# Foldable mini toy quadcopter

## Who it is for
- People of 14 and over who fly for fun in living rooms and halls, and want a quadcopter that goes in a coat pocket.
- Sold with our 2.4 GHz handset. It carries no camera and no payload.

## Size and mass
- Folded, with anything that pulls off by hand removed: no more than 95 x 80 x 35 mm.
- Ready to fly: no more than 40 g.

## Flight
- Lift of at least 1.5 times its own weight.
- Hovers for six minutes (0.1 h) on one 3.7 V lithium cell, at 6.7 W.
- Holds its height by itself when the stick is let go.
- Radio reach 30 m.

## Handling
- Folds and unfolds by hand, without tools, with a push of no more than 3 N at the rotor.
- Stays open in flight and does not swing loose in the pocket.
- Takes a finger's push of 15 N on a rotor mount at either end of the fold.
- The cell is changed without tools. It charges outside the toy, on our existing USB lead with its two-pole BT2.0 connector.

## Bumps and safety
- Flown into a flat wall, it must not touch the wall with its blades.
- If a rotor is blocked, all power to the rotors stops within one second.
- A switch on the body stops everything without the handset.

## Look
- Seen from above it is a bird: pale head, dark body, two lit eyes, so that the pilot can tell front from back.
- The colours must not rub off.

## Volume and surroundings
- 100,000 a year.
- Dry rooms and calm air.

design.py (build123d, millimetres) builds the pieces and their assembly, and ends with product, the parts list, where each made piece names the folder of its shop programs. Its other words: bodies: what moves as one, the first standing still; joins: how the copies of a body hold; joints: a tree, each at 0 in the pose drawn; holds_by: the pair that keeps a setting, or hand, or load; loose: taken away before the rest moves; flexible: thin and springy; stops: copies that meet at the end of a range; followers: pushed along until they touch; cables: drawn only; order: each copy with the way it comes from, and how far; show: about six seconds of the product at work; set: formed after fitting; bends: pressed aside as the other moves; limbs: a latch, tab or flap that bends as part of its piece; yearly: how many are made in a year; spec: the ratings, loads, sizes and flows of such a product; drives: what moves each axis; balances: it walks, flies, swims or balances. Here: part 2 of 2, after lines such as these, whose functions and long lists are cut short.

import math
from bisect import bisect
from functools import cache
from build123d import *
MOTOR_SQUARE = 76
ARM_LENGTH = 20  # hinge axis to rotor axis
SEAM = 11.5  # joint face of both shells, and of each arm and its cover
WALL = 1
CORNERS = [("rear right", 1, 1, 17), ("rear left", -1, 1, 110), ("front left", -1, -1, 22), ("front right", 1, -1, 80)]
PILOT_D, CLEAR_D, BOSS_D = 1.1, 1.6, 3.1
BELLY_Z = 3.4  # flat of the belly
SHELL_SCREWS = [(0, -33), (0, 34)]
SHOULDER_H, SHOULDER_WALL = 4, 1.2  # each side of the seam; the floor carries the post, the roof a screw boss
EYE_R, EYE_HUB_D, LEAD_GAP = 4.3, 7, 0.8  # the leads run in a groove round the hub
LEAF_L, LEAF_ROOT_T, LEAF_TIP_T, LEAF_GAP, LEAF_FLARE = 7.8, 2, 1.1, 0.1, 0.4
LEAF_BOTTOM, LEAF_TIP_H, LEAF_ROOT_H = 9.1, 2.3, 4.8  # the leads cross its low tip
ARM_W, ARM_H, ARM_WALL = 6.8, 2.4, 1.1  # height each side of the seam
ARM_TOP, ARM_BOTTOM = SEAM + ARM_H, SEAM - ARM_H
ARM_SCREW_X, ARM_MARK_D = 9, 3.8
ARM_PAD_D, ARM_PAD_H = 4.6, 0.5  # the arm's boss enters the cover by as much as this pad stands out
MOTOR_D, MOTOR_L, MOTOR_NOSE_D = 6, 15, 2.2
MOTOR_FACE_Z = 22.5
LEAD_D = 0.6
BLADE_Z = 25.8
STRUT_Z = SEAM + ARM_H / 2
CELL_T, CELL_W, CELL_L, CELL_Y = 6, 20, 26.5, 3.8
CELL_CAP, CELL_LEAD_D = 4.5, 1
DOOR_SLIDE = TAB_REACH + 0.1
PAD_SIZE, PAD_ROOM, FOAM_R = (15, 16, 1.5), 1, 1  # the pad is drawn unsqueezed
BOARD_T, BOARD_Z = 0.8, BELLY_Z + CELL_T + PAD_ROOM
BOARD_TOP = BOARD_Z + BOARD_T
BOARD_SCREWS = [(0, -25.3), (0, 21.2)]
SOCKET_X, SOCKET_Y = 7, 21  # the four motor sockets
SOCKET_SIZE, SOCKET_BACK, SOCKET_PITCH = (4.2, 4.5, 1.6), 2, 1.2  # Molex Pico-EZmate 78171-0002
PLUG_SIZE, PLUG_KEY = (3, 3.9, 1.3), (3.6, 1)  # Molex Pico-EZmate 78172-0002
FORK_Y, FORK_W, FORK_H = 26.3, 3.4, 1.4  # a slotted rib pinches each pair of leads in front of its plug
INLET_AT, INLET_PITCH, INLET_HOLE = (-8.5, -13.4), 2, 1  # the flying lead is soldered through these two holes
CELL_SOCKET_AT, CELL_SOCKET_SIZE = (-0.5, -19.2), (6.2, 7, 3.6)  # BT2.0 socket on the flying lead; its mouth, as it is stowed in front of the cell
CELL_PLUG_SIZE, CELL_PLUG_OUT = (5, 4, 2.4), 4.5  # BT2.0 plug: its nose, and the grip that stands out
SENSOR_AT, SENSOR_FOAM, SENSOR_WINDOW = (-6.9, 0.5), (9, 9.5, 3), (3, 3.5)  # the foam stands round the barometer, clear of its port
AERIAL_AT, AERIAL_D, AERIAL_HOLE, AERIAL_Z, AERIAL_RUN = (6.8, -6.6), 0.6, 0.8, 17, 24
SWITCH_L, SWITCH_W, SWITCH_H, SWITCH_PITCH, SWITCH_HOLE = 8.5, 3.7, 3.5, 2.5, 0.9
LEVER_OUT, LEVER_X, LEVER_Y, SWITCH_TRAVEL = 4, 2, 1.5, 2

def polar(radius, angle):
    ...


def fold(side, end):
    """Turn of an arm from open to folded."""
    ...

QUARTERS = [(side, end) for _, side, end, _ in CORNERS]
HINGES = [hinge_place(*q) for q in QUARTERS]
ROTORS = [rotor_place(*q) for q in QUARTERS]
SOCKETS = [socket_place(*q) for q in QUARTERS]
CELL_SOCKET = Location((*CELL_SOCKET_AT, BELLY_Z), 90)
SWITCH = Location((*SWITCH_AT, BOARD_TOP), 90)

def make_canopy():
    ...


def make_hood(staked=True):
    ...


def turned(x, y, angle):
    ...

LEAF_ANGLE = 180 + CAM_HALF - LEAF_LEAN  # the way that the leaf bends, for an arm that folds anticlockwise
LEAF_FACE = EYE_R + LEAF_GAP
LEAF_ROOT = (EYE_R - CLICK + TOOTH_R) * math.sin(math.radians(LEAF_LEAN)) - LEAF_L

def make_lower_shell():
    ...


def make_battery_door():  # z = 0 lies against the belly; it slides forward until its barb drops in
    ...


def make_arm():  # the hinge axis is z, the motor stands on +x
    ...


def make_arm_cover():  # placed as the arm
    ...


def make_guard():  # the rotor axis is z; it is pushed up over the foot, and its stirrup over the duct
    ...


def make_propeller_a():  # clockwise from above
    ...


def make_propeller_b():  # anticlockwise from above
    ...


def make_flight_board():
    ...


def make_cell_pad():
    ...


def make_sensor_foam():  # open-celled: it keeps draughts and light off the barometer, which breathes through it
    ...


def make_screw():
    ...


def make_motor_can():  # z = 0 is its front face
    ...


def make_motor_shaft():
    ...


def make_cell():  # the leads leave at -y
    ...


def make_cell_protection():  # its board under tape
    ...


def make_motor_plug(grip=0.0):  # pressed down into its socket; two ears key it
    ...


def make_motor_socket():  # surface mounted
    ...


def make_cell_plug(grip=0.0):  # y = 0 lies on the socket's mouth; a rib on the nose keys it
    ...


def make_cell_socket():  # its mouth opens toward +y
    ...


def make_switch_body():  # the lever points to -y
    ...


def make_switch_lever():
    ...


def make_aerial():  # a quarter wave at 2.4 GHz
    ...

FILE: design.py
if __name__ == "__main__":
    arm, cover, guard, screw = make_arm(), make_arm_cover(), make_guard(), make_screw()
    can, shaft = make_motor_can(), make_motor_shaft()
    motor_socket, motor_plug = make_motor_socket(), make_motor_plug()
    motors = [place * Pos(0, 0, MOTOR_FACE_Z) for place in ROTORS]
    props = [Location((side * MOTOR_SQUARE / 2, end * MOTOR_SQUARE / 2, BLADE_Z), angle) for _, side, end, angle in CORNERS]
    upward = Rot(180, 0, 0)
    assembly = Compound(children=[
        Location() * make_lower_shell(),  # Lower shell-1
        Location() * make_canopy(),  # Canopy-1
        Location() * make_hood(),  # Hood-1
        Pos(0, 0, BELLY_Z) * make_battery_door(),  # Battery door-1
        *[place * arm for place in HINGES],  # Arm
        *[place * cover for place in HINGES],  # Arm cover
        *[place * guard for place in ROTORS],  # Guard
        *[place * can for place in motors],  # Motor can
        *[place * shaft for place in motors],  # Motor shaft
        *[place * make_propeller_a() for place in props[1::2]],  # Propeller A
        *[place * make_propeller_b() for place in props[::2]],  # Propeller B
        Pos(0, 0, BOARD_Z) * make_flight_board(),  # Flight board-1
        *[place * motor_socket for place in SOCKETS],  # Motor socket
        *[place * motor_plug for place in SOCKETS],  # Motor plug
        CELL_SOCKET * make_cell_socket(),  # Cell socket-1
        CELL_SOCKET * make_cell_plug(),  # Cell plug-1
        SWITCH * make_switch_body(),  # Switch body-1
        SWITCH * make_switch_lever(),  # Switch lever-1
        Pos(*AERIAL_AT, BOARD_Z) * make_aerial(),  # Aerial-1
        Pos(*SENSOR_AT, BOARD_TOP) * make_sensor_foam(),  # Sensor foam-1
        Pos(0, CELL_Y, BELLY_Z) * make_cell(),  # Cell-1
        Pos(0, CELL_Y, BELLY_Z) * make_cell_protection(),  # Cell protection-1
        Pos(0, CELL_Y + CELL_CAP / 2, BOARD_Z - PAD_SIZE[2]) * make_cell_pad(),  # Cell pad-1
        *[place * Pos(0, 0, SEAM - SHOULDER_H) * upward * screw for place in HINGES],  # Screw
        *[place * Pos(ARM_SCREW_X, 0, ARM_BOTTOM - ARM_PAD_H) * upward * screw for place in HINGES],  # Screw
        *[Pos(x, y, SEAM - WALL) * upward * screw for x, y in SHELL_SCREWS],  # Screw
        *[Pos(x, y, BOARD_TOP) * screw for x, y in BOARD_SCREWS],  # Screw
    ])


def spot(place, x=0, y=0, z=0):
    return [round(v, 3) for v in (place * Pos(x, y, z)).position]


def way_of(place, x=0, y=0, z=0):
    return [round(v, 3) for v in ((place * Pos(x, y, z)).position - place.position).normalized()]


def motor_lead(k, pole):
    """From the motor's cap up the duct, along the arm, round the hub's outer side, and in a slack loop through its fork to its plug; pole 1 goes to the inner pin."""
    name, side, end, _ = CORNERS[k]
    hinge, outer = HINGES[k], -math.copysign(1, fold(side, end))
    level, beside = SEAM + (ARM_H - ARM_WALL) / 2 + 0.32 * pole, 0.4 * pole * outer
    cap_z, duct_x = MOTOR_FACE_Z - MOTOR_L + 0.4, ARM_LENGTH - MOTOR_D / 2 - 0.8
    bend, lane, groove = (ARM_LENGTH - duct_x) / 2, outer * (BOSS_D + ARM_W - 2 * ARM_WALL) / 4, (EYE_HUB_D + LEAD_GAP) / 2
    in_arm = [
        ((ARM_LENGTH, beside, cap_z), (0, 0, -1)),
        ((ARM_LENGTH - bend, beside, cap_z - bend), (-1, 0, 0)),
        ((duct_x, beside, cap_z), (0, 0, 1)),
        ((duct_x, beside, level - bend), (0, 0, 1)),
        ((duct_x - bend, beside, level), (-1, 0, 0)),
        ((ARM_SCREW_X + 0.5, lane, level), (-1, 0, 0)),
        ((ARM_SCREW_X - 1, lane, level), (-1, 0, 0)),
        ((EYE_R + 0.6, 0.75 * lane, level), (-1, 0, 0)),
        ((*polar(groove, outer * 38), level), (*polar(1, outer * 128), 0)),
    ]
    in_shoulder = [((-x, outer * groove, level), (-1, 0, 0)) for x in (0, EYE_R - 0.3)]
    plug_x, plug_y, plug_z = SOCKET_X - pole * SOCKET_PITCH / 2, SOCKET_Y + SOCKET_SIZE[1] - SOCKET_BACK, BOARD_TOP + SOCKET_SIZE[2] - PLUG_SIZE[2] / 2
    fork_x, fork_y = SOCKET_X - pole * LEAD_D / 2, FORK_Y + WALL / 2
    loop = [
        ((fork_x + 3.7, fork_y + 1.5 + 0.6 * end - 0.3 * pole, plug_z - 2.6), (-1, -0.2 * end, -1)),
        ((fork_x + 0.7, fork_y + 2.7 + 0.4 * end - 0.2 * pole, plug_z - 4.5), (-0.7, 0.9, 0)),
        ((fork_x - 0.2, fork_y + 5.4 + 0.3 * end, plug_z - 2.3), (0, 0, 1)),
        ((fork_x, fork_y + 2.9, plug_z), (0, -1, 0)),
        ((fork_x, fork_y - WALL, plug_z), (0, -1, 0)),
        ((plug_x, plug_y, plug_z), (0, -1, 0)),
    ]
    colours = ("red", "blue") if side * end < 0 else ("black", "white")  # red and white are plus
    return {"d": LEAD_D, "finish": f"{colours[pole < 0]} plastic", "through": [
        *([f"{name} arm", spot(hinge, *p), way_of(hinge, *d)] for p, d in in_arm),
        *(["body", spot(hinge, *p), way_of(hinge, *d)] for p, d in in_shoulder),
        *(["body", [side * p[0], end * p[1], p[2]], [side * d[0], end * d[1], d[2]]] for p, d in loop)]}


def supply_lead(pole, way):
    return {"d": CELL_LEAD_D, "finish": "red plastic" if pole > 0 else "black plastic", "through": [["body", list(p), list(d)] for p, d in way]}


def cell_lead(pole):
    """From the cell to its plug; pole 1 is plus, and lies in front."""
    x, y, z = spot(CELL_SOCKET, -pole * INLET_PITCH / 2, CELL_PLUG_OUT, CELL_SOCKET_SIZE[2] / 2)
    bend = 3 * CELL_LEAD_D + 0.8 + 0.7 * pole
    return supply_lead(pole, [((x - bend + 2.3 + 0.1 * pole, CELL_Y - CELL_L / 2, z), (0, -1, 0)), ((x - bend, y + bend, z), (0, -1, 0)), ((x, y, z), (1, 0, 0))])


def flying_lead(pole):
    """From the board across the bay and back to the socket: long enough that plug and socket come right out of the bay, where fingers part them."""
    x, y, z = spot(CELL_SOCKET, -pole * INLET_PITCH / 2, -CELL_SOCKET_SIZE[1], CELL_SOCKET_SIZE[2] / 2)
    pad_x, pad_y, bend = INLET_AT[0], INLET_AT[1] - pole * INLET_PITCH / 2, 3 * CELL_LEAD_D + 0.2
    high = BOARD_Z - bend + (2 if pole > 0 else 0)  # plus crosses over minus
    return supply_lead(pole, [
        ((pad_x, pad_y, BOARD_Z), (0, 0, -1)),
        ((pad_x + bend, pad_y, BOARD_Z - bend), (1, 0, 0)),
        ((x, pad_y, high), (1, 0, 0)),
        ((x + math.hypot(y - pad_y, z - high) / 2, (pad_y + y) / 2, (high + z) / 2), (0, y - pad_y, z - high)),
        ((x, y, z), (-1, 0, 0))])


NAMES = [name for name, *_ in CORNERS]
FOUR = range(1, 5)
PROPS = ["Propeller B-1", "Propeller A-1", "Propeller B-2", "Propeller A-2"]
UP, DOWN = [0, 0, 1], [0, 0, -1]
FINGER_FORCE = 15  # on a pod, against an arm's stop
MOTOR = "coreless motor 6 x 15, shaft 0.8, 3.7 V, 50000 rpm free, 1.5 ohm"
CELL = "lithium polymer flight cell 602025, 3.7 V, 220 mAh, 25C steady, 50C burst, with protection board and thermistor"
SLIDE_SWITCH = "slide switch SPDT, 8.5 x 3.7, 2 mm travel, lever 4, right angle"


def leaf_limb(k):
    side, end = QUARTERS[k]
    way, root = math.copysign(1, fold(side, end)), turned(LEAF_FACE + LEAF_ROOT_T / 2, LEAF_ROOT, LEAF_ANGLE)
    xs, ys = ((11.5, 16.7), (26, 33.35)) if end > 0 else ((14.1, 18.2), (21.2, 29.5))
    spans = sorted(side * x for x in xs), sorted(end * y for y in ys), (LEAF_BOTTOM - 0.02, LEAF_BOTTOM + LEAF_ROOT_H + 0.02)
    return {"name": f"{NAMES[k]} click", "of": "Lower shell-1", "box": [list(corner) for corner in zip(*spans)],
            "at": spot(HINGES[k], root.X, way * root.Y, LEAF_BOTTOM + LEAF_TIP_H / 2), "axis": [0, 0, -way], "range": [0, 4.4]}


def rotors(turn):
    return {f"{name} rotor": side * end * turn for name, side, end, _ in CORNERS}


product = {
    "name": "Folding mini toy quadcopter",
    "yearly": 100000,
    "pieces": {
        "Lower shell": {"folder": "lower_shell", "material": "ABS", "finish": "black plastic"},
        "Canopy": {"folder": "canopy", "material": "ABS", "finish": "black plastic"},
        "Hood": {"folder": "hood", "material": "ABS", "finish": "white plastic", "set": True},
        "Battery door": {"folder": "battery_door", "material": "ABS", "finish": "black plastic"},
        "Arm": {"folder": "arm", "material": "ABS", "finish": "black plastic"},
        "Arm cover": {"folder": "arm_cover", "material": "ABS", "finish": "black plastic"},
        "Guard": {"folder": "guard", "material": "PP", "finish": "black plastic", "flexible": True},
        "Propeller A": {"folder": "propeller_a", "material": "PP", "finish": "#26282c plastic"},
        "Propeller B": {"folder": "propeller_b", "material": "PP", "finish": "#26282c plastic"},
        "Flight board": {"folder": "flight_board", "material": "FR4", "finish": "green plastic"},
        "Cell pad": {"folder": "cell_pad", "material": "foam", "finish": "dark grey foam"},
        "Sensor foam": {"folder": "sensor_foam", "material": "foam", "finish": "dark grey foam"},
        "Motor can": {"bought": MOTOR, "material": "steel, nickel plated", "finish": "nickel", "grams": 1.6},
        "Motor shaft": {"bought": MOTOR, "material": "stainless steel", "finish": "steel", "grams": 0.087},
        "Cell": {"bought": CELL, "material": "foil pouch, lithium polymer", "finish": "silver foil", "grams": 5.2},
        "Cell protection": {"bought": CELL, "material": "circuit board under polyimide tape", "finish": "yellow tape", "grams": 0.4},
        "Cell socket": {"bought": "battery socket BT2.0, 2 poles, 2.0 pitch, 9 A, on a flying lead", "material": "PA6", "finish": "white plastic", "grams": 0.15},
        "Cell plug": {"bought": "battery plug BT2.0, 2 poles, 2.0 pitch, 9 A", "material": "PA6", "finish": "white plastic", "grams": 0.1},
        "Motor socket": {"bought": "header Molex Pico-EZmate 78171-0002, 2 poles, 1.2 pitch, 3 A", "material": "PA6", "finish": "#e8e0c8 plastic", "grams": 0.06},
        "Motor plug": {"bought": "plug Molex Pico-EZmate 78172-0002, 2 poles, 1.2 pitch, 3 A on AWG 28", "material": "PA6", "finish": "white plastic", "grams": 0.03},
        "Switch body": {"bought": SLIDE_SWITCH, "material": "zinc steel", "finish": "zinc steel", "grams": 0.24},
        "Switch lever": {"bought": SLIDE_SWITCH, "material": "pom", "finish": "#c8c4bc plastic", "grams": 0.04},
        "Aerial": {"bought": "aerial wire 0.6 x 30, insulated", "material": "copper", "finish": "white plastic", "grams": 0.03},
        "Screw": {"bought": "TAPPING 1.4x4"},
    },
    "bodies": {
        "body": ["Lower shell-1"],
        **{f"{name} arm": [f"Arm-{n}", f"Arm cover-{n}", f"Motor can-{n}", f"Screw-{n + 4}"] for n, name in zip(FOUR, NAMES)},
        **{f"{name} propeller": [f"Motor shaft-{n}", prop] for n, name, prop in zip(FOUR, NAMES, PROPS)},
        **{f"{name} guard": [f"Guard-{n}"] for n, name in zip(FOUR, NAMES)},
        "lever": ["Switch lever-1"],
    },
    "joins": [
        ["Hood-1", "Canopy-1", "stake"],
        ["Battery door-1", "Lower shell-1", "snap"],
        *([f"Motor can-{n}", f"Arm-{n}", "press"] for n in FOUR),
        *([prop, f"Motor shaft-{n}", "press"] for n, prop in zip(FOUR, PROPS)),
        *([part, "Flight board-1", "solder"] for part in ("Switch body-1", "Aerial-1", *(f"Motor socket-{n}" for n in FOUR))),
        *([f"Motor plug-{n}", f"Motor socket-{n}", "press"] for n in FOUR),
        ["Cell plug-1", "Cell socket-1", "press"],
        ["Cell socket-1", "Battery door-1", "rests"],
        ["Cell pad-1", "Flight board-1", "glue"],  # both foams are self-adhesive
        ["Sensor foam-1", "Flight board-1", "glue"],
    ],
    "joints": [
        *({"name": f"{name} fold", "type": "hinge", "on": "body", "moves": f"{name} arm", "at": spot(hinge, z=SEAM), "axis": [0, 0, math.copysign(1, fold(*quarter))],
           "range": [0, abs(fold(*quarter))], "holds_by": [f"Arm cover-{n}", "Lower shell-1"]} for n, name, quarter, hinge in zip(FOUR, NAMES, QUARTERS, HINGES)),
        *({"name": f"{name} rotor", "type": "hinge", "on": f"{name} arm", "moves": f"{name} propeller", "at": spot(rotor, z=MOTOR_FACE_Z), "axis": UP} for name, rotor in zip(NAMES, ROTORS)),
        *({"name": f"{name} guard", "type": "slide", "on": f"{name} arm", "moves": f"{name} guard", "at": spot(rotor, z=STRUT_Z), "axis": DOWN, "range": [0, ARM_TOP], "loose": True}
          for name, rotor in zip(NAMES, ROTORS)),
        {"name": "power", "type": "slide", "on": "body", "moves": "lever", "at": spot(SWITCH, z=SWITCH_W / 2), "axis": [0, 1, 0], "range": [0, SWITCH_TRAVEL]},
    ],
    "stops": [{"joint": f"{name} fold", "at": at, "between": [f"Arm-{n}", "Canopy-1"]} for n, name, quarter in zip(FOUR, NAMES, QUARTERS) for at in (0, abs(fold(*quarter)))],
    "limbs": [leaf_limb(k) for k in range(4)],
    "bends": [[f"Guard-{n}", f"{piece}-{n}"] for n in FOUR for piece in ("Arm", "Arm cover")],
    "followers": [{"joint": f"{name} click", "between": [f"{name} click", f"Arm cover-{n}"], "toward": -1} for n, name in zip(FOUR, NAMES)],
    "drives": [{"joint": f"{name} rotor", "by": [f"Motor can-{n}", f"Motor shaft-{n}"], "rated": 0.0004, "peak": 0.0016, "speed": 31500 * 6} for n, name in zip(FOUR, NAMES)],
    "balances": True,
    # Rails: VBAT, 3.7 V from the cell through its 9 A plug and the flying lead to J1: 1.8 A in hover, 3.8 A at full power, 5.3 A with one rotor blocked;
    # the cell gives 5.5 A steadily and 11 A in a burst, and four motors at their peak torque take 9 A. +3V0 from regulator U4 behind switch SW1, 40 mA.
    # Motors: rear right Q1 and J2, rear left Q2 and J3, front left Q3 and J4, front right Q4 and J5, each by its own pair of AWG 28 leads. Each takes 0.95 A for
    # 12.5 g of thrust, 2.3 A at peak torque and 2.8 A blocked on a full cell; its plug bears 3 A and its transistor 5 A.
    # All four return through shunt R11, which U1 reads: it ramps the throttle to stay under 5.5 A, and cuts the motors within half a second
    # when they take 0.8 A more than their throttle accounts for, as a blocked rotor does.
    # Gyro U3 and barometer U5 report to controller U1 by I2C, radio U2 by SPI; U1 also drives the two eye lights.
    # SW1 is the stop: it takes the supply from U1, and R1 to R4 hold all four transistors off.
    "cables": [*(motor_lead(k, pole) for k in range(4) for pole in (1, -1)), *(lead(pole) for lead in (cell_lead, flying_lead) for pole in (1, -1))],
    "order": [
        {"put": ["Lower shell-1"]},
        {"group": "board", "steps": [
            {"put": ["Flight board-1"]},
            {"put": [f"Motor socket-{n}" for n in FOUR], "from": UP, "travel": 6},
            {"put": ["Switch body-1", "Switch lever-1"], "from": UP, "travel": 8},
            {"put": ["Sensor foam-1"], "from": UP, "travel": 8},
            {"put": ["Aerial-1"], "from": UP, "travel": 8},
            {"put": ["Cell pad-1"], "from": DOWN, "travel": 8}]},
        {"put": ["@board"], "from": UP, "travel": 15},
        {"put": ["Screw-11", "Screw-12"], "from": UP, "travel": 12},
        *({"group": f"{name} arm", "steps": [
            {"put": [f"Arm-{n}"]},
            {"put": [f"Motor can-{n}", f"Motor shaft-{n}"], "from": DOWN, "travel": 20},
            {"put": [f"Arm cover-{n}"], "from": DOWN, "travel": 12},
            {"put": [f"Screw-{n + 4}"], "from": DOWN, "travel": 14}]} for n, name in zip(FOUR, NAMES)),
        *({"put": [f"@{name} arm"], "from": UP, "travel": 25} for name in NAMES),
        {"put": [f"Motor plug-{n}" for n in FOUR], "from": UP, "travel": 18},
        {"group": "top", "steps": [{"put": ["Canopy-1"]}, {"put": ["Hood-1"], "from": UP, "travel": 12}]},
        {"put": ["@top"], "from": UP, "travel": 25},
        {"put": [f"Screw-{n}" for n in (*FOUR, 9, 10)], "from": DOWN, "travel": 16},
        {"group": "cell plugs", "steps": [{"put": ["Cell socket-1"]}, {"put": ["Cell plug-1"], "from": way_of(CELL_SOCKET, y=1), "travel": 6}]},
        {"put": ["@cell plugs"], "from": DOWN, "travel": 14},
        {"put": ["Cell-1", "Cell protection-1"], "from": DOWN, "travel": 14},
        {"put": ["Battery door-1"], "path": [[0, DOOR_SLIDE, 0], [0, 0, -8]]},
        {"put": [f"Guard-{n}" for n in FOUR], "from": DOWN, "travel": 24},
        {"put": PROPS, "from": UP, "travel": 10},
    ],
    "show": [  # with its guard on, an arm folds only partway
        {"move": {f"{name} fold": 58 for name in NAMES[:2]}, "seconds": 0.7},
        {"move": {f"{name} fold": 0 for name in NAMES[:2]}, "seconds": 0.6},
        {"move": {f"{name} fold": 58 for name in NAMES[2:]}, "seconds": 0.7},
        {"move": {f"{name} fold": 0 for name in NAMES[2:]}, "seconds": 0.6},
        {"move": {"power": SWITCH_TRAVEL}, "seconds": 0.4},
        {"light": True, "seconds": 0.3},
        {"move": rotors(1800), "seconds": 2.5, "steady": True},
    ],
    "spec": {"grams": 30, "volts": 3.7, "watts": 6.7, "run_hours": 0.1,
             "loads": [{"joint": f"{name} fold", "newtons": FINGER_FORCE} for name in NAMES]},
}
